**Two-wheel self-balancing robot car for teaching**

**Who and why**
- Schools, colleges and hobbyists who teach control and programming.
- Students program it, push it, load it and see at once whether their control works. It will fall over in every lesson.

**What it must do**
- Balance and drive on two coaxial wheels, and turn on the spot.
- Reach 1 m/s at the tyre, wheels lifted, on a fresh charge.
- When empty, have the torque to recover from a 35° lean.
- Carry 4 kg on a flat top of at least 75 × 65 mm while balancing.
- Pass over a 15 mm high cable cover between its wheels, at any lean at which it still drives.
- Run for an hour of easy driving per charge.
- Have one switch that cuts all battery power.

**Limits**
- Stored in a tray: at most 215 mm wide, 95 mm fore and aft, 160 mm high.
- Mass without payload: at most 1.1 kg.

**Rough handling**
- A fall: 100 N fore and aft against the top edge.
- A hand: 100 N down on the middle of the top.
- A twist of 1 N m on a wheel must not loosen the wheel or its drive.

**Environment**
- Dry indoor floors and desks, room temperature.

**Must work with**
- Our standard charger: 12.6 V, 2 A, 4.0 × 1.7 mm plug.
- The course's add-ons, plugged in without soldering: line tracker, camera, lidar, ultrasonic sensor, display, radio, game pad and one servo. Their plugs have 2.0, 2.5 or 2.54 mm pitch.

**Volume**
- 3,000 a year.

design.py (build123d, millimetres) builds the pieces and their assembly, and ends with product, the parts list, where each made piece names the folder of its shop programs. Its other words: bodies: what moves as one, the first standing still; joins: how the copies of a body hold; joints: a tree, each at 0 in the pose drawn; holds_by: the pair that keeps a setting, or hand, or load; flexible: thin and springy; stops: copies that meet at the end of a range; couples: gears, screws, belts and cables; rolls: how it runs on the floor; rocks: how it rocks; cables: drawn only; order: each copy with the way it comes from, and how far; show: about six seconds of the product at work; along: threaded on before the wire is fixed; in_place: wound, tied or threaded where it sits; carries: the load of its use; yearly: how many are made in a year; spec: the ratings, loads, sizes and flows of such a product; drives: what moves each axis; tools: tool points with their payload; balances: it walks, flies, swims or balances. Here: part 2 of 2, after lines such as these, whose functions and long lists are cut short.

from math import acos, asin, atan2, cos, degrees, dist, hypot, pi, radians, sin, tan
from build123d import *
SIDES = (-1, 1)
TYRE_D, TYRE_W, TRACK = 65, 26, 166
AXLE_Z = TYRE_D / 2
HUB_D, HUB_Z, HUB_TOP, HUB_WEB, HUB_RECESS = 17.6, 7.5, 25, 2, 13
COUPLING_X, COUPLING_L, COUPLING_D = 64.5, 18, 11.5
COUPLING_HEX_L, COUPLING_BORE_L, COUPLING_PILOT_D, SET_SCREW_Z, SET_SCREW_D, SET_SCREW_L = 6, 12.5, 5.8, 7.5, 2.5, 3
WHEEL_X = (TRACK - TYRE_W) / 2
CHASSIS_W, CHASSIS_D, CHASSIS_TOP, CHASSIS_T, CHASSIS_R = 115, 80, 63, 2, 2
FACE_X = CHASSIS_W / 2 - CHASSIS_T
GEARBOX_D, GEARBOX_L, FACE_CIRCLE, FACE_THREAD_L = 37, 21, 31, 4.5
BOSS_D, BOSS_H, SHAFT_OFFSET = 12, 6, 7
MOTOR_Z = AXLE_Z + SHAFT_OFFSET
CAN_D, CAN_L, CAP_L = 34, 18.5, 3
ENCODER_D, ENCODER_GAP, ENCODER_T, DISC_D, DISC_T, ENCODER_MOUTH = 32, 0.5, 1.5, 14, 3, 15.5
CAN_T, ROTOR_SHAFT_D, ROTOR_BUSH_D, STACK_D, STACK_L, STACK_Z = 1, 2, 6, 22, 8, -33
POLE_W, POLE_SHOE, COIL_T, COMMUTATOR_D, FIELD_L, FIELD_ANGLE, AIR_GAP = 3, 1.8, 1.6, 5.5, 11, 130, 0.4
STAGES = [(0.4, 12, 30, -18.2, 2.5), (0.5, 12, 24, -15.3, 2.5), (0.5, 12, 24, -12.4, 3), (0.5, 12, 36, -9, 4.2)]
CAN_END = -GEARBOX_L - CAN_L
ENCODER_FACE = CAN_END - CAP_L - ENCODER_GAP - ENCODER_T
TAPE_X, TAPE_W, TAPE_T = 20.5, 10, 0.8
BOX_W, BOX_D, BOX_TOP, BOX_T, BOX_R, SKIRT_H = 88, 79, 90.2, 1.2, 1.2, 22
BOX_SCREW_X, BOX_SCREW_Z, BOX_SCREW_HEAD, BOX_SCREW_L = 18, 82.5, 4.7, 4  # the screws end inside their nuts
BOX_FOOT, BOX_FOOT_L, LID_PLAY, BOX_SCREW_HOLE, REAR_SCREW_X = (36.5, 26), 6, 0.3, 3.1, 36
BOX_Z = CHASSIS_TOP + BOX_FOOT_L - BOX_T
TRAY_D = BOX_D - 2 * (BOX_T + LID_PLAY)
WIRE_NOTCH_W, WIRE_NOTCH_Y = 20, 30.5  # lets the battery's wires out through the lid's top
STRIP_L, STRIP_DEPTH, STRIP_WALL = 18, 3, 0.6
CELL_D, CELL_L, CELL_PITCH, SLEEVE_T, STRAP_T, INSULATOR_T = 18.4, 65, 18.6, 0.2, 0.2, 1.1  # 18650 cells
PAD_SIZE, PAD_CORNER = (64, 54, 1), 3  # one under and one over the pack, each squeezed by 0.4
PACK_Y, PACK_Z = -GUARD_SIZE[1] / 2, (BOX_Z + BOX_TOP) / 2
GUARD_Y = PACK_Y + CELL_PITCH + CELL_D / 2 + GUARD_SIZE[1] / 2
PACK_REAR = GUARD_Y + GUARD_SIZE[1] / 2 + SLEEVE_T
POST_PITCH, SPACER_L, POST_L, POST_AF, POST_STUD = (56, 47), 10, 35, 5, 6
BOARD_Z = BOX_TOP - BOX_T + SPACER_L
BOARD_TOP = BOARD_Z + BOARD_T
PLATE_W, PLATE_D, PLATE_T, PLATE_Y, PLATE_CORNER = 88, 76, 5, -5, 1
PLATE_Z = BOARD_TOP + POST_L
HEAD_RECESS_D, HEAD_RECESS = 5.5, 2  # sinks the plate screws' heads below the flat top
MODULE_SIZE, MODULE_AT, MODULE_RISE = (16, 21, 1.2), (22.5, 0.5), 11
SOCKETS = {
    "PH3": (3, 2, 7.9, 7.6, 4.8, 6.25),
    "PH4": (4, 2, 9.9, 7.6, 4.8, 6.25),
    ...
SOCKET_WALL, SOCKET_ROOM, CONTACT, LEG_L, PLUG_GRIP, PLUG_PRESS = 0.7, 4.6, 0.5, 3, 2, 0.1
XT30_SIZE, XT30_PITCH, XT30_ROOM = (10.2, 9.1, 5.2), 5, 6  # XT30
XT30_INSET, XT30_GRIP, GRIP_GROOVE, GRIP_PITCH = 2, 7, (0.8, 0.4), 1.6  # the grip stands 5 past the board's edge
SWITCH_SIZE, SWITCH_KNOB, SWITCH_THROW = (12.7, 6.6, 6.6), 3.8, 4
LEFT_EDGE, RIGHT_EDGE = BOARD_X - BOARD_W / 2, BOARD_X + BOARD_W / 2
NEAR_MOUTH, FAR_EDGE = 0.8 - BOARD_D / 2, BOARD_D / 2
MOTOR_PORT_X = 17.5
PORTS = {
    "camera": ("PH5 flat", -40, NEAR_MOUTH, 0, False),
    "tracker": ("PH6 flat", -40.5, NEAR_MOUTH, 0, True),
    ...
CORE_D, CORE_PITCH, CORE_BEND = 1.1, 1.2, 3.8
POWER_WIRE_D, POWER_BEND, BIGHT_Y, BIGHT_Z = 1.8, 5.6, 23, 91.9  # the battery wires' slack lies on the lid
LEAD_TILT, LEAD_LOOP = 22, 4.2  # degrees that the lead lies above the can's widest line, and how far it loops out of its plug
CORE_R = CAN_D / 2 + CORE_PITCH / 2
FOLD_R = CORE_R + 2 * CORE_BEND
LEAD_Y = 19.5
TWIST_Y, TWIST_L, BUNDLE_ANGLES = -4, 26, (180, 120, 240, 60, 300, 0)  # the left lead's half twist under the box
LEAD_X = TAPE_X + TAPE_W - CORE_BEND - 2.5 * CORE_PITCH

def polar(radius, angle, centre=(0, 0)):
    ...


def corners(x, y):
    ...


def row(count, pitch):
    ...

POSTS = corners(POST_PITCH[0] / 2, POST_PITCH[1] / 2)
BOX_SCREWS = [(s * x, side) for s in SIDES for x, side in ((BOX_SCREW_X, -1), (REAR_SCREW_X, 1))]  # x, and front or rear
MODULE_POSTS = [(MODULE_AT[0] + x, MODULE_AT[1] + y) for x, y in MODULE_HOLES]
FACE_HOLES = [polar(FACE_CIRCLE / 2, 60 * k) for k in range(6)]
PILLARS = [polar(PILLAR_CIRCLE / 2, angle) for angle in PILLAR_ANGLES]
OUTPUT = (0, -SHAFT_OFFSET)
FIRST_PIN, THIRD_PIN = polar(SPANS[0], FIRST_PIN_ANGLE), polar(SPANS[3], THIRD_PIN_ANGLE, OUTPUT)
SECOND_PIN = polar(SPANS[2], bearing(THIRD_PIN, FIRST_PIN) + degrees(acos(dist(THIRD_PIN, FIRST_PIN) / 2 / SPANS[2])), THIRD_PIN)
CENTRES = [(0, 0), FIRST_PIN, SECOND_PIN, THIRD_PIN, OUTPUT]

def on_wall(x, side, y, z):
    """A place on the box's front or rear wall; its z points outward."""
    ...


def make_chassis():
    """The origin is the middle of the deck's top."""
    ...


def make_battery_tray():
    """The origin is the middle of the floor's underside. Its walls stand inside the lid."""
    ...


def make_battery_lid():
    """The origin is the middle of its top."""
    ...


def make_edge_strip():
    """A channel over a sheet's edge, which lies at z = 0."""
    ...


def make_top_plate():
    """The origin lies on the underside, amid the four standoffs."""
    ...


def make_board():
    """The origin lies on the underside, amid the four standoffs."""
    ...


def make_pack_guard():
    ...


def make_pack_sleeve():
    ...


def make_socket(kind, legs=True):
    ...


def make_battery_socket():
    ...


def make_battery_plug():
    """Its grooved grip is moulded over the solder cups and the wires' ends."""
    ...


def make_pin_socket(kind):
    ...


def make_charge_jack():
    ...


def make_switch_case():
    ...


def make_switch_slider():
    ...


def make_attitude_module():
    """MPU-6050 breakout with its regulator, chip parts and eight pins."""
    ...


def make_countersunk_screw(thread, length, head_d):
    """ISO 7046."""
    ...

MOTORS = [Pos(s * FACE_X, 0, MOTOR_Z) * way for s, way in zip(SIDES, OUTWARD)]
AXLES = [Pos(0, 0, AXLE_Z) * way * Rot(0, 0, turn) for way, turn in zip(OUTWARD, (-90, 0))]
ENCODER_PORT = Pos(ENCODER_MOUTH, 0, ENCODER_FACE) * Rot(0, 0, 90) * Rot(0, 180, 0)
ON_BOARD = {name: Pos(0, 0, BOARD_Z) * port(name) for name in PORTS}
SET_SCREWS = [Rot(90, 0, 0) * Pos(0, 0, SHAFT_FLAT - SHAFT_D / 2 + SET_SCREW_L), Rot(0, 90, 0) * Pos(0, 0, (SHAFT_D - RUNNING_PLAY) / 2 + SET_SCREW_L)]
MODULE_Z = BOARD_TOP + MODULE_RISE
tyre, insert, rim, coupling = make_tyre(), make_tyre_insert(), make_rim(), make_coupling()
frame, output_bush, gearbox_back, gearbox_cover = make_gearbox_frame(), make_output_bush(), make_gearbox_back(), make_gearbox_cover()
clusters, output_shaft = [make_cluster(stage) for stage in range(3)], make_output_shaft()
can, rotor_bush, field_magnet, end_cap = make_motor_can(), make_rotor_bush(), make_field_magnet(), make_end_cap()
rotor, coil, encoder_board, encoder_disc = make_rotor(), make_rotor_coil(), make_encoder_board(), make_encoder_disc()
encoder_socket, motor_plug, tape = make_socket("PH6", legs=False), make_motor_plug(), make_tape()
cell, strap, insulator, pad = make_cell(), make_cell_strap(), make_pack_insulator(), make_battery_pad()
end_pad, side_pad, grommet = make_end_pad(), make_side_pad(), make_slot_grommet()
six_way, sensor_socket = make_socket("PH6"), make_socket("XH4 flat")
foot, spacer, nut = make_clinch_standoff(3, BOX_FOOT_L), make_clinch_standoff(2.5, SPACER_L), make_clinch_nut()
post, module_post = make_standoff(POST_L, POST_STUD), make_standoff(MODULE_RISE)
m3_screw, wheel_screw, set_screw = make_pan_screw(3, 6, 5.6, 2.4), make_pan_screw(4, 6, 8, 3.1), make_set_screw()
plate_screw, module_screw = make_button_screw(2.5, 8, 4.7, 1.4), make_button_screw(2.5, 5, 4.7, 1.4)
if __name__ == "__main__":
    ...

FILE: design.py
    lid_screw, gearbox_screw = make_countersunk_screw(2.5, BOX_SCREW_L, BOX_SCREW_HEAD), make_countersunk_screw(2, 6, 3.8)
    assembly = Compound(children=[
        Pos(0, 0, CHASSIS_TOP) * make_chassis(),  # Chassis-1
        Pos(0, 0, BOX_Z) * make_battery_tray(),  # Battery tray-1
        Pos(0, 0, BOX_TOP) * make_battery_lid(),  # Battery lid-1
        *[Pos(0, 0, z) * pad for z in (BOX_Z + BOX_T, BOX_TOP - BOX_T - PAD_SIZE[2])],  # Battery pad
        *[Pos(0, s * (TRAY_D / 2 - BOX_T), PACK_Z) * Rot(0, 0, 90 - 90 * s) * Rot(90, 0, 0) * end_pad for s in SIDES],  # End pad
        *[Pos(s * (BOX_W / 2 - BOX_T), 0, PACK_Z) * Rot(0, 0, -90 * s) * Rot(90, 0, 0) * side_pad for s in SIDES],  # Side pad
        Pos(0, 0, BOARD_Z) * make_board(),  # Controller board-1
        Pos(0, 0, PLATE_Z) * make_top_plate(),  # Top plate-1
        *[axle * Pos(0, 0, WHEEL_X) * tyre for axle in AXLES],  # Tyre
        *[axle * Pos(0, 0, TRACK / 2) * insert for axle in AXLES],  # Tyre insert
        *[axle * Pos(0, 0, WHEEL_X) * rim for axle in AXLES],  # Rim
        *[axle * Pos(0, 0, COUPLING_X) * coupling for axle in AXLES],  # Coupling
        *[axle * Pos(0, 0, COUPLING_X + SET_SCREW_Z) * at * set_screw for axle in AXLES for at in SET_SCREWS],  # Set screw
        *[axle * Pos(0, 0, COUPLING_X + COUPLING_L + HUB_WEB) * wheel_screw for axle in AXLES],  # Wheel screw
        *[motor * frame for motor in MOTORS],  # Gearbox frame
        *[motor * Pos(*OUTPUT) * output_bush for motor in MOTORS],  # Output bush
        *[motor * gearbox_back for motor in MOTORS],  # Gearbox back
        *[motor * gearbox_cover for motor in MOTORS],  # Gearbox cover
        *[motor * Pos(x, y, -GEARBOX_L) * Rot(180, 0, 0) * gearbox_screw for motor in MOTORS for x, y in PILLARS],  # Gearbox screw
        *[motor * Pos(*FIRST_PIN) * clusters[0] for motor in MOTORS],  # First gear
        *[motor * Pos(*SECOND_PIN) * clusters[1] for motor in MOTORS],  # Second gear
        *[motor * Pos(*THIRD_PIN) * clusters[2] for motor in MOTORS],  # Third gear
        *[axle * Pos(0, 0, FACE_X) * output_shaft for axle in AXLES],  # Output shaft
        *[motor * can for motor in MOTORS],  # Motor can
        *[motor * Pos(0, 0, z) * rotor_bush for motor in MOTORS for z in (-GEARBOX_L - CAN_T, CAN_END - CAP_L)],  # Rotor bush
        *[motor * Rot(0, 0, turn - FIELD_ANGLE / 2) * field_magnet for motor in MOTORS for turn in (0, 180)],  # Field magnet
        *[motor * end_cap for motor in MOTORS],  # End cap
        *[motor * rotor for motor in MOTORS],  # Rotor
        *[motor * Rot(0, 0, turn) * coil for motor in MOTORS for turn in (0, 120, 240)],  # Rotor coil
        *[motor * encoder_board for motor in MOTORS],  # Encoder board
        *[motor * encoder_disc for motor in MOTORS],  # Encoder disc
        *[motor * ENCODER_PORT * encoder_socket for motor in MOTORS],  # Encoder socket
        *[motor * Pos(0, 0, TAPE_X - FACE_X) * Rot(0, 0, LEAD_TILT) * tape for motor in MOTORS],  # Tape
        *[motor * Pos(x, y, CHASSIS_T) * m3_screw for motor in MOTORS for x, y in FACE_HOLES],  # Face screw
        *[motor * ENCODER_PORT * motor_plug for motor in MOTORS],  # Lead plug
        *[ON_BOARD[name] * motor_plug for name in ("left motor", "right motor")],  # Lead plug
        *[Pos(x, y, BOX_Z + BOX_T) * Rot(180, 0, 0) * foot for x, y in corners(*BOX_FOOT)],  # Box foot
        *[Pos(x, y, CHASSIS_TOP - CHASSIS_T) * Rot(180, 0, 0) * m3_screw for x, y in corners(*BOX_FOOT)],  # Foot screw
        *[on_wall(x, side, TRAY_D / 2 - BOX_T, BOX_SCREW_Z) * Rot(180, 0, 0) * nut for x, side in BOX_SCREWS],  # Clinch nut
        *[on_wall(x, side, BOX_D / 2, BOX_SCREW_Z) * lid_screw for x, side in BOX_SCREWS],  # Lid screw
        *[Pos(s * LEAD_X, s * LEAD_Y, CHASSIS_TOP) * grommet for s in SIDES],  # Slot grommet
        on_wall(0, 1, WIRE_NOTCH_Y, BOX_TOP - BOX_T / 2) * make_edge_strip(),  # Edge strip-1
        Pos(0, PACK_Y, PACK_Z) * make_pack_sleeve(),  # Pack sleeve-1
        *[Pos(0, PACK_Y + y, PACK_Z) * Rot(0, 90, 0) * cell for y in row(3, CELL_PITCH)],  # Pack cell
        *[Pos(s * (CELL_L + STRAP_T) / 2, PACK_Y + s * CELL_PITCH / 2, PACK_Z) * strap for s in SIDES],  # Pack strap
        *[Pos(s * ((CELL_L + INSULATOR_T) / 2 + STRAP_T), PACK_Y, PACK_Z) * insulator for s in SIDES],  # Pack insulator
        Pos(0, GUARD_Y, PACK_Z) * make_pack_guard(),  # Pack guard-1
        ON_BOARD["battery"] * make_battery_plug(),  # Battery plug-1
        *[Pos(x, y, BOX_TOP - BOX_T) * spacer for x, y in POSTS],  # Board spacer
        *[Pos(x, y, BOARD_TOP) * post for x, y in POSTS],  # Standoff
        *[Pos(x, y, PLATE_Z + PLATE_T - HEAD_RECESS) * plate_screw for x, y in POSTS],  # Plate screw
        ON_BOARD["camera"] * make_socket("PH5 flat"),  # Camera socket-1
        ON_BOARD["tracker"] * make_socket("PH6 flat"),  # Tracker socket-1
        *[ON_BOARD[name] * sensor_socket for name in ("vision", "lidar")],  # Serial socket
        ON_BOARD["sonar"] * make_pin_socket("1x4"),  # Sonar socket-1
        ON_BOARD["servo"] * make_socket("PH3"),  # Three-way socket-1
        ON_BOARD["debug"] * make_socket("PH4"),  # Debug socket-1
        *[ON_BOARD[name] * six_way for name in ("left motor", "right motor", "game pad")],  # Six-way socket
        ON_BOARD["display"] * make_pin_socket("1x4"),  # Display socket-1
        ON_BOARD["radio"] * make_pin_socket("1x6"),  # Radio socket-1
        ON_BOARD["spare"] * make_pin_socket("2x3"),  # Module socket-1
        ON_BOARD["attitude"] * make_pin_socket("1x8"),  # Attitude socket-1
        ON_BOARD["battery"] * make_battery_socket(),  # Battery socket-1
        ON_BOARD["charger"] * make_charge_jack(),  # Charge jack-1
        ON_BOARD["switch"] * make_switch_case(),  # Power switch-1
        ON_BOARD["switch"] * Pos(SWITCH_THROW / 2, 0, 0) * make_switch_slider(),  # Switch slider-1
        Pos(*MODULE_AT, MODULE_Z) * make_attitude_module(),  # Attitude module-1
        *[Pos(x, y, BOARD_TOP) * module_post for x, y in MODULE_POSTS],  # Module post
        *[Pos(x, y, BOARD_Z) * Rot(180, 0, 0) * module_screw for x, y in MODULE_POSTS],  # Module screw
        *[Pos(x, y, MODULE_Z + MODULE_SIZE[2]) * module_screw for x, y in MODULE_POSTS],  # Module screw
    ])


def copies(piece, count, group=1):
    """The names of count copies; group 2 is the second lot of that many."""
    return [f"{piece}-{count * (group - 1) + k + 1}" for k in range(count)]


def thread(d, pitch, start, end, male=False):
    return {"male": male, "d": d, "pitch": pitch, "from": list(start), "to": list(end)}


def motor_core(s, k):
    """Core k of a motor's lead: along the can, folded back, up through the deck, under the box and up its rear.

    The left lead is gathered and given a half twist, so that both leads and both sockets have the same order of pins.
    """
    step, plug_step = row(6, CORE_PITCH)[k], row(6, SOCKETS["PH6"][1])[k]
    plug_middle = SOCKETS["PH6"][4] / 2
    start_x, start_y, fold_x = FACE_X + ENCODER_FACE - plug_middle, ENCODER_MOUTH + PLUG_GRIP, TAPE_X + TAPE_W
    x, rear_x, port_x = s * (LEAD_X + step), s * LEAD_X + step, s * MOTOR_PORT_X + plug_step
    under_z, rear_y, port_z = (CHASSIS_TOP + BOX_Z) / 2, (TRAY_D + CORE_PITCH) / 2, BOARD_Z - plug_middle
    bundle = [polar(CORE_PITCH, BUNDLE_ANGLES[k] + 45 * j, (LEAD_X, under_z)) for j in range(5)] if s < 0 else []

    def on_can(along, out, across, tilt=LEAD_TILT, axis_z=MOTOR_Z):
        y, z = polar(across, tilt + 90, polar(out, tilt))
        return s * along, s * y, axis_z + z

    way = [
        (on_can(start_x, start_y, plug_step, 0), (0, s, 0)),
        (on_can(start_x + CORE_BEND, start_y + LEAD_LOOP, (step + 3 * plug_step) / 4, LEAD_TILT / 4), on_can(1, 0, 0.8, LEAD_TILT / 4, 0)),
        (on_can(TAPE_X + 1, CORE_R, step), (s, 0, 0)),
        (on_can(fold_x, CORE_R, step), (s, 0, 0)),
        (on_can(fold_x + CORE_BEND, CORE_R + CORE_BEND, step), on_can(0, 1, 0, axis_z=0)),
        (on_can(fold_x, FOLD_R, step), (-s, 0, 0)),
        (on_can(LEAD_X + step, FOLD_R, fold_x - LEAD_X), on_can(0, 0, 1, axis_z=0)),
        ((x, s * LEAD_Y, under_z - CORE_BEND), (0, 0, 1)),
        ((x, s * LEAD_Y + CORE_BEND, under_z), (0, 1, 0)),
        *[((-out, TWIST_Y + TWIST_L * j / 4, z), (0, 1, 0)) for j, (out, z) in enumerate(bundle)],
        ((rear_x, rear_y - CORE_BEND, under_z), (0, 1, 0)),
        ((rear_x, rear_y, under_z + CORE_BEND), (0, 0, 1)),
        ((port_x, rear_y, port_z - CORE_BEND), (0, 0, 1)),
        ((port_x, rear_y - CORE_BEND, port_z), (0, -1, 0)),
        ((port_x, FAR_EDGE + PLUG_GRIP, port_z), (0, -1, 0)),
    ]
    return {"d": CORE_D, "finish": "black plastic", "through": [["body", list(at), list(along)] for at, along in way]}


def battery_wire(s, colour):
    """From the protection board up through the lid's notch, in a flat bight between lid and board, and round into the plug.

    The bight is the plug's slack. All of the wire lies inside the rear edges of lid and deck, which take a fall.
    """
    plug_x, plug_y, plug_z = s * XT30_PITCH / 2, PORTS["battery"][2] + XT30_GRIP, BOARD_Z - XT30_SIZE[2] / 2
    lean = degrees(asin((plug_z - BIGHT_Z) / 2 / POWER_BEND))
    out, drop = polar(POWER_BEND, lean)
    outer_x = plug_x + 2 * s * out
    x, notch_y = outer_x - 2 * s * POWER_BEND, WIRE_NOTCH_Y - STRIP_WALL
    way = [
        ((x, PACK_REAR, BIGHT_Z - 2 * POWER_BEND), (0, 1, 0)),
        ((x, notch_y + POWER_BEND, BIGHT_Z - POWER_BEND), (0, 0, 1)),
        ((x, notch_y, BIGHT_Z), (0, -1, 0)),
        ((x, BIGHT_Y, BIGHT_Z), (0, -1, 0)),
        ((x + s * POWER_BEND, BIGHT_Y - POWER_BEND, BIGHT_Z), (s, 0, 0)),
        ((outer_x, BIGHT_Y, BIGHT_Z), (0, 1, 0)),
        ((outer_x, plug_y, BIGHT_Z), (0, 1, 0)),
        ((plug_x + s * out, plug_y + POWER_BEND, BIGHT_Z + drop), (-s * out, 0, drop)),
        ((plug_x, plug_y, plug_z), (0, -1, 0)),
    ]
    return {"d": POWER_WIRE_D, "finish": f"{colour} plastic", "through": [["body", list(at), list(along)] for at, along in way]}


GEARMOTOR = "gear motor 520, 12 V, 37 mm spur gearbox 30:1, 333 rpm unloaded, 0.1 N m steady, 0.47 N m and 3 A stalled, 11-pulse Hall encoder with 3 A socket"
PACK = "lithium-ion battery pack 3 x 18650, 11.1 V, 2200 mAh, 10 A, with protection board and thermistor"
SWITCH = "slide switch SS-12D11, 6 A, with detent"
# The gearmotor's parts: copies in one motor, material, finish, grams
GEARMOTOR_PARTS = {
    "Gearbox frame": (1, "zinc", "zinc steel", 33), "Output bush": (1, "bronze", "bronze", 1.6), "Gearbox back": (1, "zinc", "zinc steel", 15.5),
    "Gearbox cover": (1, "steel", "steel", 8), "Gearbox screw": (3, "steel", "zinc steel", 0.2), "First gear": (1, "steel", "steel", 2.8),
    "Second gear": (1, "steel", "steel", 2.9), "Third gear": (1, "steel", "steel", 3.5), "Output shaft": (1, "steel", "steel", 14.5),
    "Motor can": (1, "steel", "zinc steel", 20), "Rotor bush": (2, "bronze", "bronze", 0.3), "Field magnet": (2, "ferrite", "dark grey paint", 7),
    "End cap": (1, "PA6", "black plastic", 3), "Rotor": (1, "steel", "steel", 15), "Rotor coil": (3, "copper", "copper", 2.2),
    "Encoder board": (1, "FR4", "#16301f plastic", 2.4), "Encoder disc": (1, "ferrite", "black plastic", 1.7), "Encoder socket": (1, "PA6", "#e4e0d0 plastic", 0.5),
}
PACK_PARTS = {"Pack sleeve": (1, "PVC", "#2456b0 plastic", 3), "Pack cell": (3, "steel", "#5a9c6a plastic", 45), "Pack strap": (2, "nickel", "steel", 0.4),
              "Pack insulator": (2, "fibre", "#5f7a68 plastic", 1), "Pack guard": (1, "FR4", "#1c5a34 plastic", 5)}
SOLDERED = ["Camera socket-1", "Serial socket-1", "Serial socket-2", "Sonar socket-1", "Three-way socket-1", "Debug socket-1", "Six-way socket-3",
            "Display socket-1", "Radio socket-1", "Module socket-1", "Attitude socket-1", "Charge jack-1"]
SOLDERED_UNDER = ["Tracker socket-1", "Six-way socket-1", "Six-way socket-2", "Battery socket-1"]
HANDS = [("left", 1, -1), ("right", 2, 1)]  # name, copy, side
TRAIN = [("rotor", "Rotor"), ("first gear", "First gear"), ("second gear", "Second gear"), ("third gear", "Third gear"), ("wheel", "Output shaft")]
WHITE = {"material": "PA6", "finish": "#dedac8 plastic", "inside": "#b8ad8c plastic"}
BLACK = {"material": "PBT", "finish": "black plastic"}

product = {
    "name": "Two-wheel self-balancing robot car",
    "yearly": 3000,
    "pieces": {
        "Chassis": {"folder": "chassis", "material": "aluminium 5052-H32", "finish": "#24252b paint"},
        "Battery tray": {"folder": "battery_tray", "material": "steel DC01", "finish": "#24252b paint"},
        "Battery lid": {"folder": "battery_lid", "material": "steel DC01", "finish": "#24252b paint"},
        "Battery pad": {"folder": "battery_pad", "material": "foam", "finish": "black plastic"},
        "End pad": {"folder": "end_pad", "material": "foam", "finish": "black plastic"},
        "Side pad": {"folder": "side_pad", "material": "foam", "finish": "black plastic"},
        "Controller board": {"folder": "controller_board", "material": "FR4", "finish": "#1b1d24 plastic"},
        "Top plate": {"folder": "top_plate", "material": "acrylic", "finish": "#bcae82 plastic", "inside": "#241a12 plastic"},
        "Tyre": {"folder": "tyre", "material": "rubber NR", "finish": "black rubber"},
        "Tyre insert": {"folder": "tyre_insert", "material": "foam", "finish": "grey plastic"},
        "Rim": {"folder": "rim", "material": "ABS", "finish": "#0f62b8 paint"},
        "Coupling": {"folder": "coupling", "material": "brass C360", "finish": "brass"},
        **{name: {"bought": unit, "material": material, "finish": finish, "grams": grams}
           for unit, parts in ((GEARMOTOR, GEARMOTOR_PARTS), (PACK, PACK_PARTS)) for name, (_, material, finish, grams) in parts.items()},
        "Gearbox frame": {"bought": GEARMOTOR, "material": "zinc", "finish": "zinc steel", "grams": GEARMOTOR_PARTS["Gearbox frame"][3],
                          "threads": [thread(3, 0.5, (x, y, 0), (x, y, -FACE_THREAD_L)) for x, y in FACE_HOLES]},
        "Pack sleeve": {"bought": PACK, "material": "PVC", "finish": "#2456b0 plastic", "grams": PACK_PARTS["Pack sleeve"][3], "flexible": True},
        "Tape": {"bought": "cloth harness tape, 10 mm wide", "material": "fabric", "finish": "#17171a rubber", "grams": 0.8},
        "Slot grommet": {"bought": "oval rubber grommet for an 18 x 7 slot in 2 mm sheet", "material": "rubber", "finish": "black rubber", "grams": 0.2},
        "Edge strip": {"bought": "self-adhesive rubber edge strip for 1.2 mm sheet, cut to 18 mm", "material": "rubber", "finish": "black rubber", "grams": 0.1},
        "Lead plug": {"bought": "TE HPI 440129-6 plug, 2.0 mm pitch, 3 A on 24 AWG", **WHITE, "grams": 0.5},
        "Battery plug": {"bought": "XT30U-F plug with moulded grip and strain relief, 15 A", "material": "PA6", "finish": "#d8b020 plastic", "grams": 1.4},
        "Battery socket": {"bought": "XT30PW-M board socket, 15 A", "material": "PA6", "finish": "#d8b020 plastic", "grams": 1.3},
        "Camera socket": {"bought": "JST S5B-PH-SM4-TB socket", **WHITE, "grams": 0.6},
        "Tracker socket": {"bought": "JST S6B-PH-SM4-TB socket", **WHITE, "grams": 0.7},
        "Serial socket": {"bought": "JST S4B-XH-SM4-TB socket", **WHITE, "grams": 0.9},
        "Three-way socket": {"bought": "JST S3B-PH-K socket", **WHITE, "grams": 0.3},
        "Debug socket": {"bought": "JST S4B-PH-K socket", **WHITE, "grams": 0.4},
        "Six-way socket": {"bought": "TE HPI 440055-6 socket, 2.0 mm pitch, 3 A", **WHITE, "grams": 0.5},
        "Sonar socket": {"bought": "board socket strip 1x4, 2.54 mm pitch", **BLACK, "grams": 0.4},
        "Display socket": {"bought": "board socket strip 1x4, 2.54 mm pitch", **BLACK, "grams": 0.4},
        "Radio socket": {"bought": "board socket strip 1x6, 2.54 mm pitch", **BLACK, "grams": 0.6},
        "Module socket": {"bought": "board socket strip 2x3, 2.54 mm pitch", **BLACK, "grams": 0.6},
        "Attitude socket": {"bought": "board socket strip 1x8, 2.54 mm pitch", **BLACK, "grams": 0.8},
        "Charge jack": {"bought": "DC board socket 4.0 x 1.7, 8.6 x 12 body, 24 V 3 A", **BLACK, "grams": 1.2},
        "Power switch": {"bought": SWITCH, "material": "steel", "finish": "steel", "grams": 1.5},
        "Switch slider": {"bought": SWITCH, **BLACK, "grams": 0.2},
        "Attitude module": {"bought": "GY-521 six-axis sensor module, MPU-6050, 3.3 V", "material": "FR4", "finish": "#27405e plastic", "grams": 2},
        "Standoff": {"bought": "male-female hexagon standoff M2.5 x 35 + 6, 5 across flats, brass", "material": "brass", "finish": "brass", "grams": 6.4,
                     "threads": [thread(2.5, 0.45, (0, 0, -0.7), (0, 0, -POST_STUD), True), thread(2.5, 0.45, (0, 0, POST_L), (0, 0, POST_L - POST_STUD))]},
        "Module post": {"bought": "hexagon standoff M2.5 x 11, female-female, 5 across flats, brass", "material": "brass", "finish": "brass", "grams": 1.6,
                        "threads": [thread(2.5, 0.45, (0, 0, MODULE_RISE), (0, 0, 0))]},
        "Box foot": {"bought": "STANDOFF M3x6", "finish": "blackened steel"},
        "Board spacer": {"bought": "STANDOFF M2.5x10", "finish": "blackened steel"},
        "Clinch nut": {"bought": "CLINCH M2.5"},
        # Face, foot, lid, wheel and set screws are bought with a nylon locking patch, which the standard names leave out
        "Face screw": {"bought": "ISO7045 M3x6", "finish": "blackened steel"},
        "Foot screw": {"bought": "ISO7045 M3x6", "finish": "blackened steel"},
        "Lid screw": {"bought": "countersunk screw ISO 7046 M2.5 x 4", "material": "steel", "finish": "blackened steel", "grams": 0.2,
                      "threads": [thread(2.5, 0.45, (0, 0, -1.1), (0, 0, -BOX_SCREW_L), True)]},
        "Plate screw": {"bought": "ISO7380 M2.5x8", "finish": "blackened steel"},
        "Module screw": {"bought": "ISO7380 M2.5x5", "finish": "blackened steel"},
        "Wheel screw": {"bought": "ISO7045 M4x6"},
        "Set screw": {"bought": "ISO4026 M2.5x3"},
    },
    "bodies": {
        "body": ["Chassis-1"],
        **{f"{hand} wheel": [f"{piece}-{n}" for piece in ("Output shaft", "Coupling", "Rim", "Tyre", "Tyre insert", "Wheel screw")] + copies("Set screw", 2, n) for hand, n, _ in HANDS},
        **{f"{hand} rotor": [f"Rotor-{n}", f"Encoder disc-{n}", *copies("Rotor coil", 3, n)] for hand, n, _ in HANDS},
        **{f"{hand} {body}": [f"{piece}-{n}"] for hand, n, _ in HANDS for body, piece in TRAIN[1:4]},
        "slider": ["Switch slider-1"],
    },
    "joins": [
        *[[name, "Battery tray-1", "press"] for name in copies("Box foot", 4) + copies("Clinch nut", 4)],
        *[[name, "Battery lid-1", "press"] for name in copies("Board spacer", 4)],
        *[[name, "Controller board-1", "solder"] for name in SOLDERED + SOLDERED_UNDER + ["Power switch-1"]],
        *[[name, "Battery tray-1", "glue"] for name in copies("End pad", 2) + copies("Side pad", 2)],
        ["Battery pad-1", "Battery tray-1", "glue"], ["Battery pad-2", "Battery lid-1", "glue"], ["Pack guard-1", "Pack cell-3", "glue"],
        *[[f"Pack insulator-{n}", f"Pack strap-{n}", "glue"] for n in (1, 2)],
        *[[f"Pack strap-{n}", f"Pack cell-{n + k}", "weld"] for n in (1, 2) for k in (0, 1)],
        ["Edge strip-1", "Battery lid-1", "glue"],
        ["Battery plug-1", "Battery socket-1", "press"],
        *[join for n in (1, 2) for join in (
            [f"Tyre-{n}", f"Rim-{n}", "glue"], [f"Tape-{n}", f"Motor can-{n}", "glue"],
            [f"Lead plug-{n}", f"Encoder socket-{n}", "press"], [f"Lead plug-{n + 2}", f"Six-way socket-{n}", "press"])],
    ],
    "joints": [
        *[{"name": f"{hand} {body}", "type": "hinge", "on": "body", "moves": f"{hand} {body}", "at": [s * (FACE_X - GEARBOX_L / 2), s * y, MOTOR_Z + z], "axis": [-1, 0, 0]}
          for hand, _, s in HANDS for (body, _), (y, z) in zip(TRAIN[::-1], CENTRES[::-1])],
        {"name": "power", "type": "slide", "on": "body", "moves": "slider", "at": [LEFT_EDGE, PORTS["switch"][2], BOARD_TOP + SWITCH_SIZE[2] / 2], "axis": [0, 1, 0],
         "range": [0, SWITCH_THROW], "holds_by": ["Power switch-1", "Switch slider-1"]},
    ],
    "stops": [{"joint": "power", "at": at, "between": ["Switch slider-1", "Power switch-1"]} for at in (0, SWITCH_THROW)],
    "couples": [{"follows": f"{hand} {TRAIN[k][0]}", "drive": f"{hand} {TRAIN[k + 1][0]}", "ratio": -STAGES[k][2] / STAGES[k][1], "between": [f"{TRAIN[k][1]}-{n}", f"{TRAIN[k + 1][1]}-{n}"]}
                for hand, n, _ in HANDS for k in (3, 2, 1, 0)],
    # 0.16 N m an ampere: 0.1 N m for good takes 0.7 A and puts 2 W into the winding; a stall draws 2.9 A through bridge, shunt and fuse. The speed is unloaded.
    "drives": [{"joint": f"{hand} wheel", "by": [f"Motor can-{n}", f"Rotor-{n}"], "rated": 0.1, "peak": 0.4, "speed": 2000, "brake": False} for hand, n, _ in HANDS],
    "balances": True,
    "rolls": {"along": [0, 1, 0], "wheels": [[f"{hand} wheel", f"Tyre-{n}"] for hand, n, _ in HANDS]},
    "rocks": {"axis": [1, 0, 0], "centre": [0, 0, AXLE_Z], "range": [-40, 40]},
    "tools": [{"on": "Top plate-1", "at": [0, 0, PLATE_Z + PLATE_T], "payload_kg": 4}],
    "carries": [{"on": ["Top plate-1"], "newtons": 40}],
    # Rails. Battery: pack, 9.6 to 12.6 V, 7 A peak (2 x 3 A and 1 A for the converter); its 10 A protection board, two 20 AWG wires, the XT30,
    #   an 8 A fuse, then a 35 A transistor that cuts drives and converter. The slide switch works its gate and carries under 1 mA.
    #   Charging: jack (12.6 V, 2 A), 3 A fuse, 13 V clamp and a blocking diode, to the main fuse; the jack's pin is dead without a charger.
    #   5 V, 2 A: step-down converter, or the USB socket, for the module sockets and the buzzer; a diode keeps it from the drives, and a clamp guards the USB lines.
    #   3.3 V, 0.5 A: regulator, for the processor, the serial bridge, the attitude module and the encoders.
    # Each motor (0.7 A rated, 3 A peak): its own bridge of four 35 A transistors on a gate driver, with dead time; a comparator on its shunt chops at 3 A,
    #   also in a reversal at full speed or a short across the motor; a resettable 1.1 A fuse, which ends a stall within seconds; the outer two cores of its 24 AWG lead; 3 A plugs.
    # Each encoder: 3.3 V, ground and channels A and B to a timer's inputs, by the inner four cores.
    # Attitude module: I2C and interrupt, by its eight-way socket. There is no brake, fan or stop button.
    "cables": [*[motor_core(s, k) for s in SIDES for k in range(6)], battery_wire(1, "red"), battery_wire(-1, "black")],
    "order": [
        {"put": ["Chassis-1"]},
        {"put": copies("Slot grommet", 2), "from": [0, 0, 1], "travel": 10},
        # As each gearmotor goes in, the free plug of its lead goes up through the grommet; the lead is laid over the open deck to the rear edge.
        *[step for hand, n, s in HANDS for step in (
            {"group": f"{hand} gearmotor", "steps": [
                {"put": [name for piece, (count, *_) in GEARMOTOR_PARTS.items() for name in copies(piece, count, n)]},
                {"put": [f"Lead plug-{n}"], "from": [0, s, 0], "travel": 15},
                {"put": [f"Tape-{n}"], "in_place": "wound"}]},
            {"put": [f"@{hand} gearmotor"], "path": [[-s * (BOSS_H + 1), 0, 0], [0, 0, -50]]},
            {"put": copies("Face screw", 6, n), "from": [s, 0, 0], "travel": 30})],
        *[step for _, n, s in HANDS for step in (
            {"put": [f"Coupling-{n}"], "from": [s, 0, 0], "travel": 20},
            {"put": [f"Set screw-{n + 1}"], "from": [0, 0, -1], "travel": 15},
            {"put": [f"Set screw-{3 * n - 2}"], "from": [0, 1, 0], "travel": 15})],
        {"group": "tray", "steps": [
            {"put": ["Battery tray-1"]},
            {"put": copies("Box foot", 4), "from": [0, 0, 1], "travel": 30},
            {"put": ["Clinch nut-1", "Clinch nut-3"], "path": [[0, 8, 0], [0, 0, 20]]},
            {"put": ["Clinch nut-2", "Clinch nut-4"], "path": [[0, -8, 0], [0, 0, 20]]},
            {"put": ["Battery pad-1"], "from": [0, 0, 1], "travel": 30},
            *[{"put": [f"Side pad-{n}"], "path": [[-5 * s, 0, 0], [0, 0, 25]]} for _, n, s in HANDS],
            *[{"put": [f"End pad-{n}"], "path": [[0, -3 * s, 0], [0, 0, 25]]} for _, n, s in HANDS]]},
        {"put": ["@tray"], "from": [0, 0, 1], "travel": 20},  # over the leads, which lie between its feet
        {"put": copies("Foot screw", 4), "from": [0, 0, -1], "travel": 50},
        {"group": "pack", "steps": [  # as its maker delivers it
            {"put": ["Pack cell-2"]},
            {"put": ["Pack cell-1", "Pack cell-3"], "from": [0, 0, 1], "travel": 25},
            {"put": copies("Pack strap", 2), "from": [0, 0, 1], "travel": 25},
            {"put": copies("Pack insulator", 2), "from": [0, 0, 1], "travel": 25},
            {"put": ["Pack guard-1"], "from": [0, 1, 0], "travel": 10},
            {"put": ["Pack sleeve-1"], "in_place": "wound"}]},  # a tube that is shrunk on
        {"put": ["@pack"], "from": [0, 0, 1], "travel": 30},
        {"group": "lid", "steps": [
            {"put": ["Battery lid-1"]},
            {"put": copies("Board spacer", 4), "from": [0, 0, -1], "travel": 30},
            {"put": ["Edge strip-1"], "from": [0, 1, 0], "travel": 10},
            {"put": ["Battery pad-2"], "from": [0, 0, -1], "travel": 30}]},
        {"put": ["@lid"], "from": [0, 0, 1], "travel": 30},
        {"put": ["Lid screw-1", "Lid screw-3"], "from": [0, -1, 0], "travel": 15},
        {"put": ["Lid screw-2", "Lid screw-4"], "from": [0, 1, 0], "travel": 15},
        {"group": "board", "steps": [
            {"put": ["Controller board-1"]},
            {"put": SOLDERED_UNDER, "from": [0, 0, -1], "travel": 15},
            {"put": SOLDERED, "from": [0, 0, 1], "travel": 15},
            {"put": ["Power switch-1", "Switch slider-1"], "from": [0, 0, 1], "travel": 20},
            {"put": copies("Module post", 2), "from": [0, 0, 1], "travel": 20},
            {"put": copies("Module screw", 2), "from": [0, 0, -1], "travel": 15},
            {"put": ["Attitude module-1"], "from": [0, 0, 1], "travel": 15},
            {"put": copies("Module screw", 2, 2), "from": [0, 0, 1], "travel": 15}]},
        {"put": ["@board"], "from": [0, 0, 1], "travel": 20},
        {"put": copies("Standoff", 4), "from": [0, 0, 1], "travel": 25},
        {"put": ["Lead plug-3", "Lead plug-4", "Battery plug-1"], "from": [0, 1, 0], "travel": 25},
        {"put": ["Top plate-1"], "from": [0, 0, 1], "travel": 15},
        {"put": copies("Plate screw", 4), "from": [0, 0, 1], "travel": 15},
        *[step for hand, n, s in HANDS for step in (
            {"group": f"{hand} wheel", "steps": [
                {"put": [f"Rim-{n}"]},
                {"put": [f"Tyre insert-{n}"], "in_place": "wound"},
                {"put": [f"Tyre-{n}"], "from": [s, 0, 0], "travel": 35}]},
            {"put": [f"@{hand} wheel"], "from": [s, 0, 0], "travel": 25},
            {"put": [f"Wheel screw-{n}"], "from": [s, 0, 0], "travel": 25})],
    ],
    "show": [
        {"move": {"power": SWITCH_THROW}, "seconds": 0.5},
        {"move": {"rock": 8, "roll": -60}, "seconds": 1},
        {"move": {"rock": -6, "roll": -220}, "seconds": 1.4},
        {"move": {"rock": -10, "roll": -140}, "seconds": 1},
        {"move": {"rock": 5, "roll": 20}, "seconds": 1.4},
        {"move": {"rock": 0, "roll": 0}, "seconds": 0.8},
    ],
    "spec": {"size": [192, 83, 141], "grams": 965, "volts": 12.6, "loads": [
        {"on": "Top plate-1", "newtons": 100, "way": [0, 1, 0], "at": [0, PLATE_Y - PLATE_D / 2, PLATE_Z + PLATE_T / 2]},
        {"on": "Top plate-1", "newtons": 100, "way": [0, 0, -1], "at": [0, 0, PLATE_Z + PLATE_T]},
        *[{"joint": f"{hand} wheel", "newton_metres": 1} for hand, _, _ in HANDS]]},
}
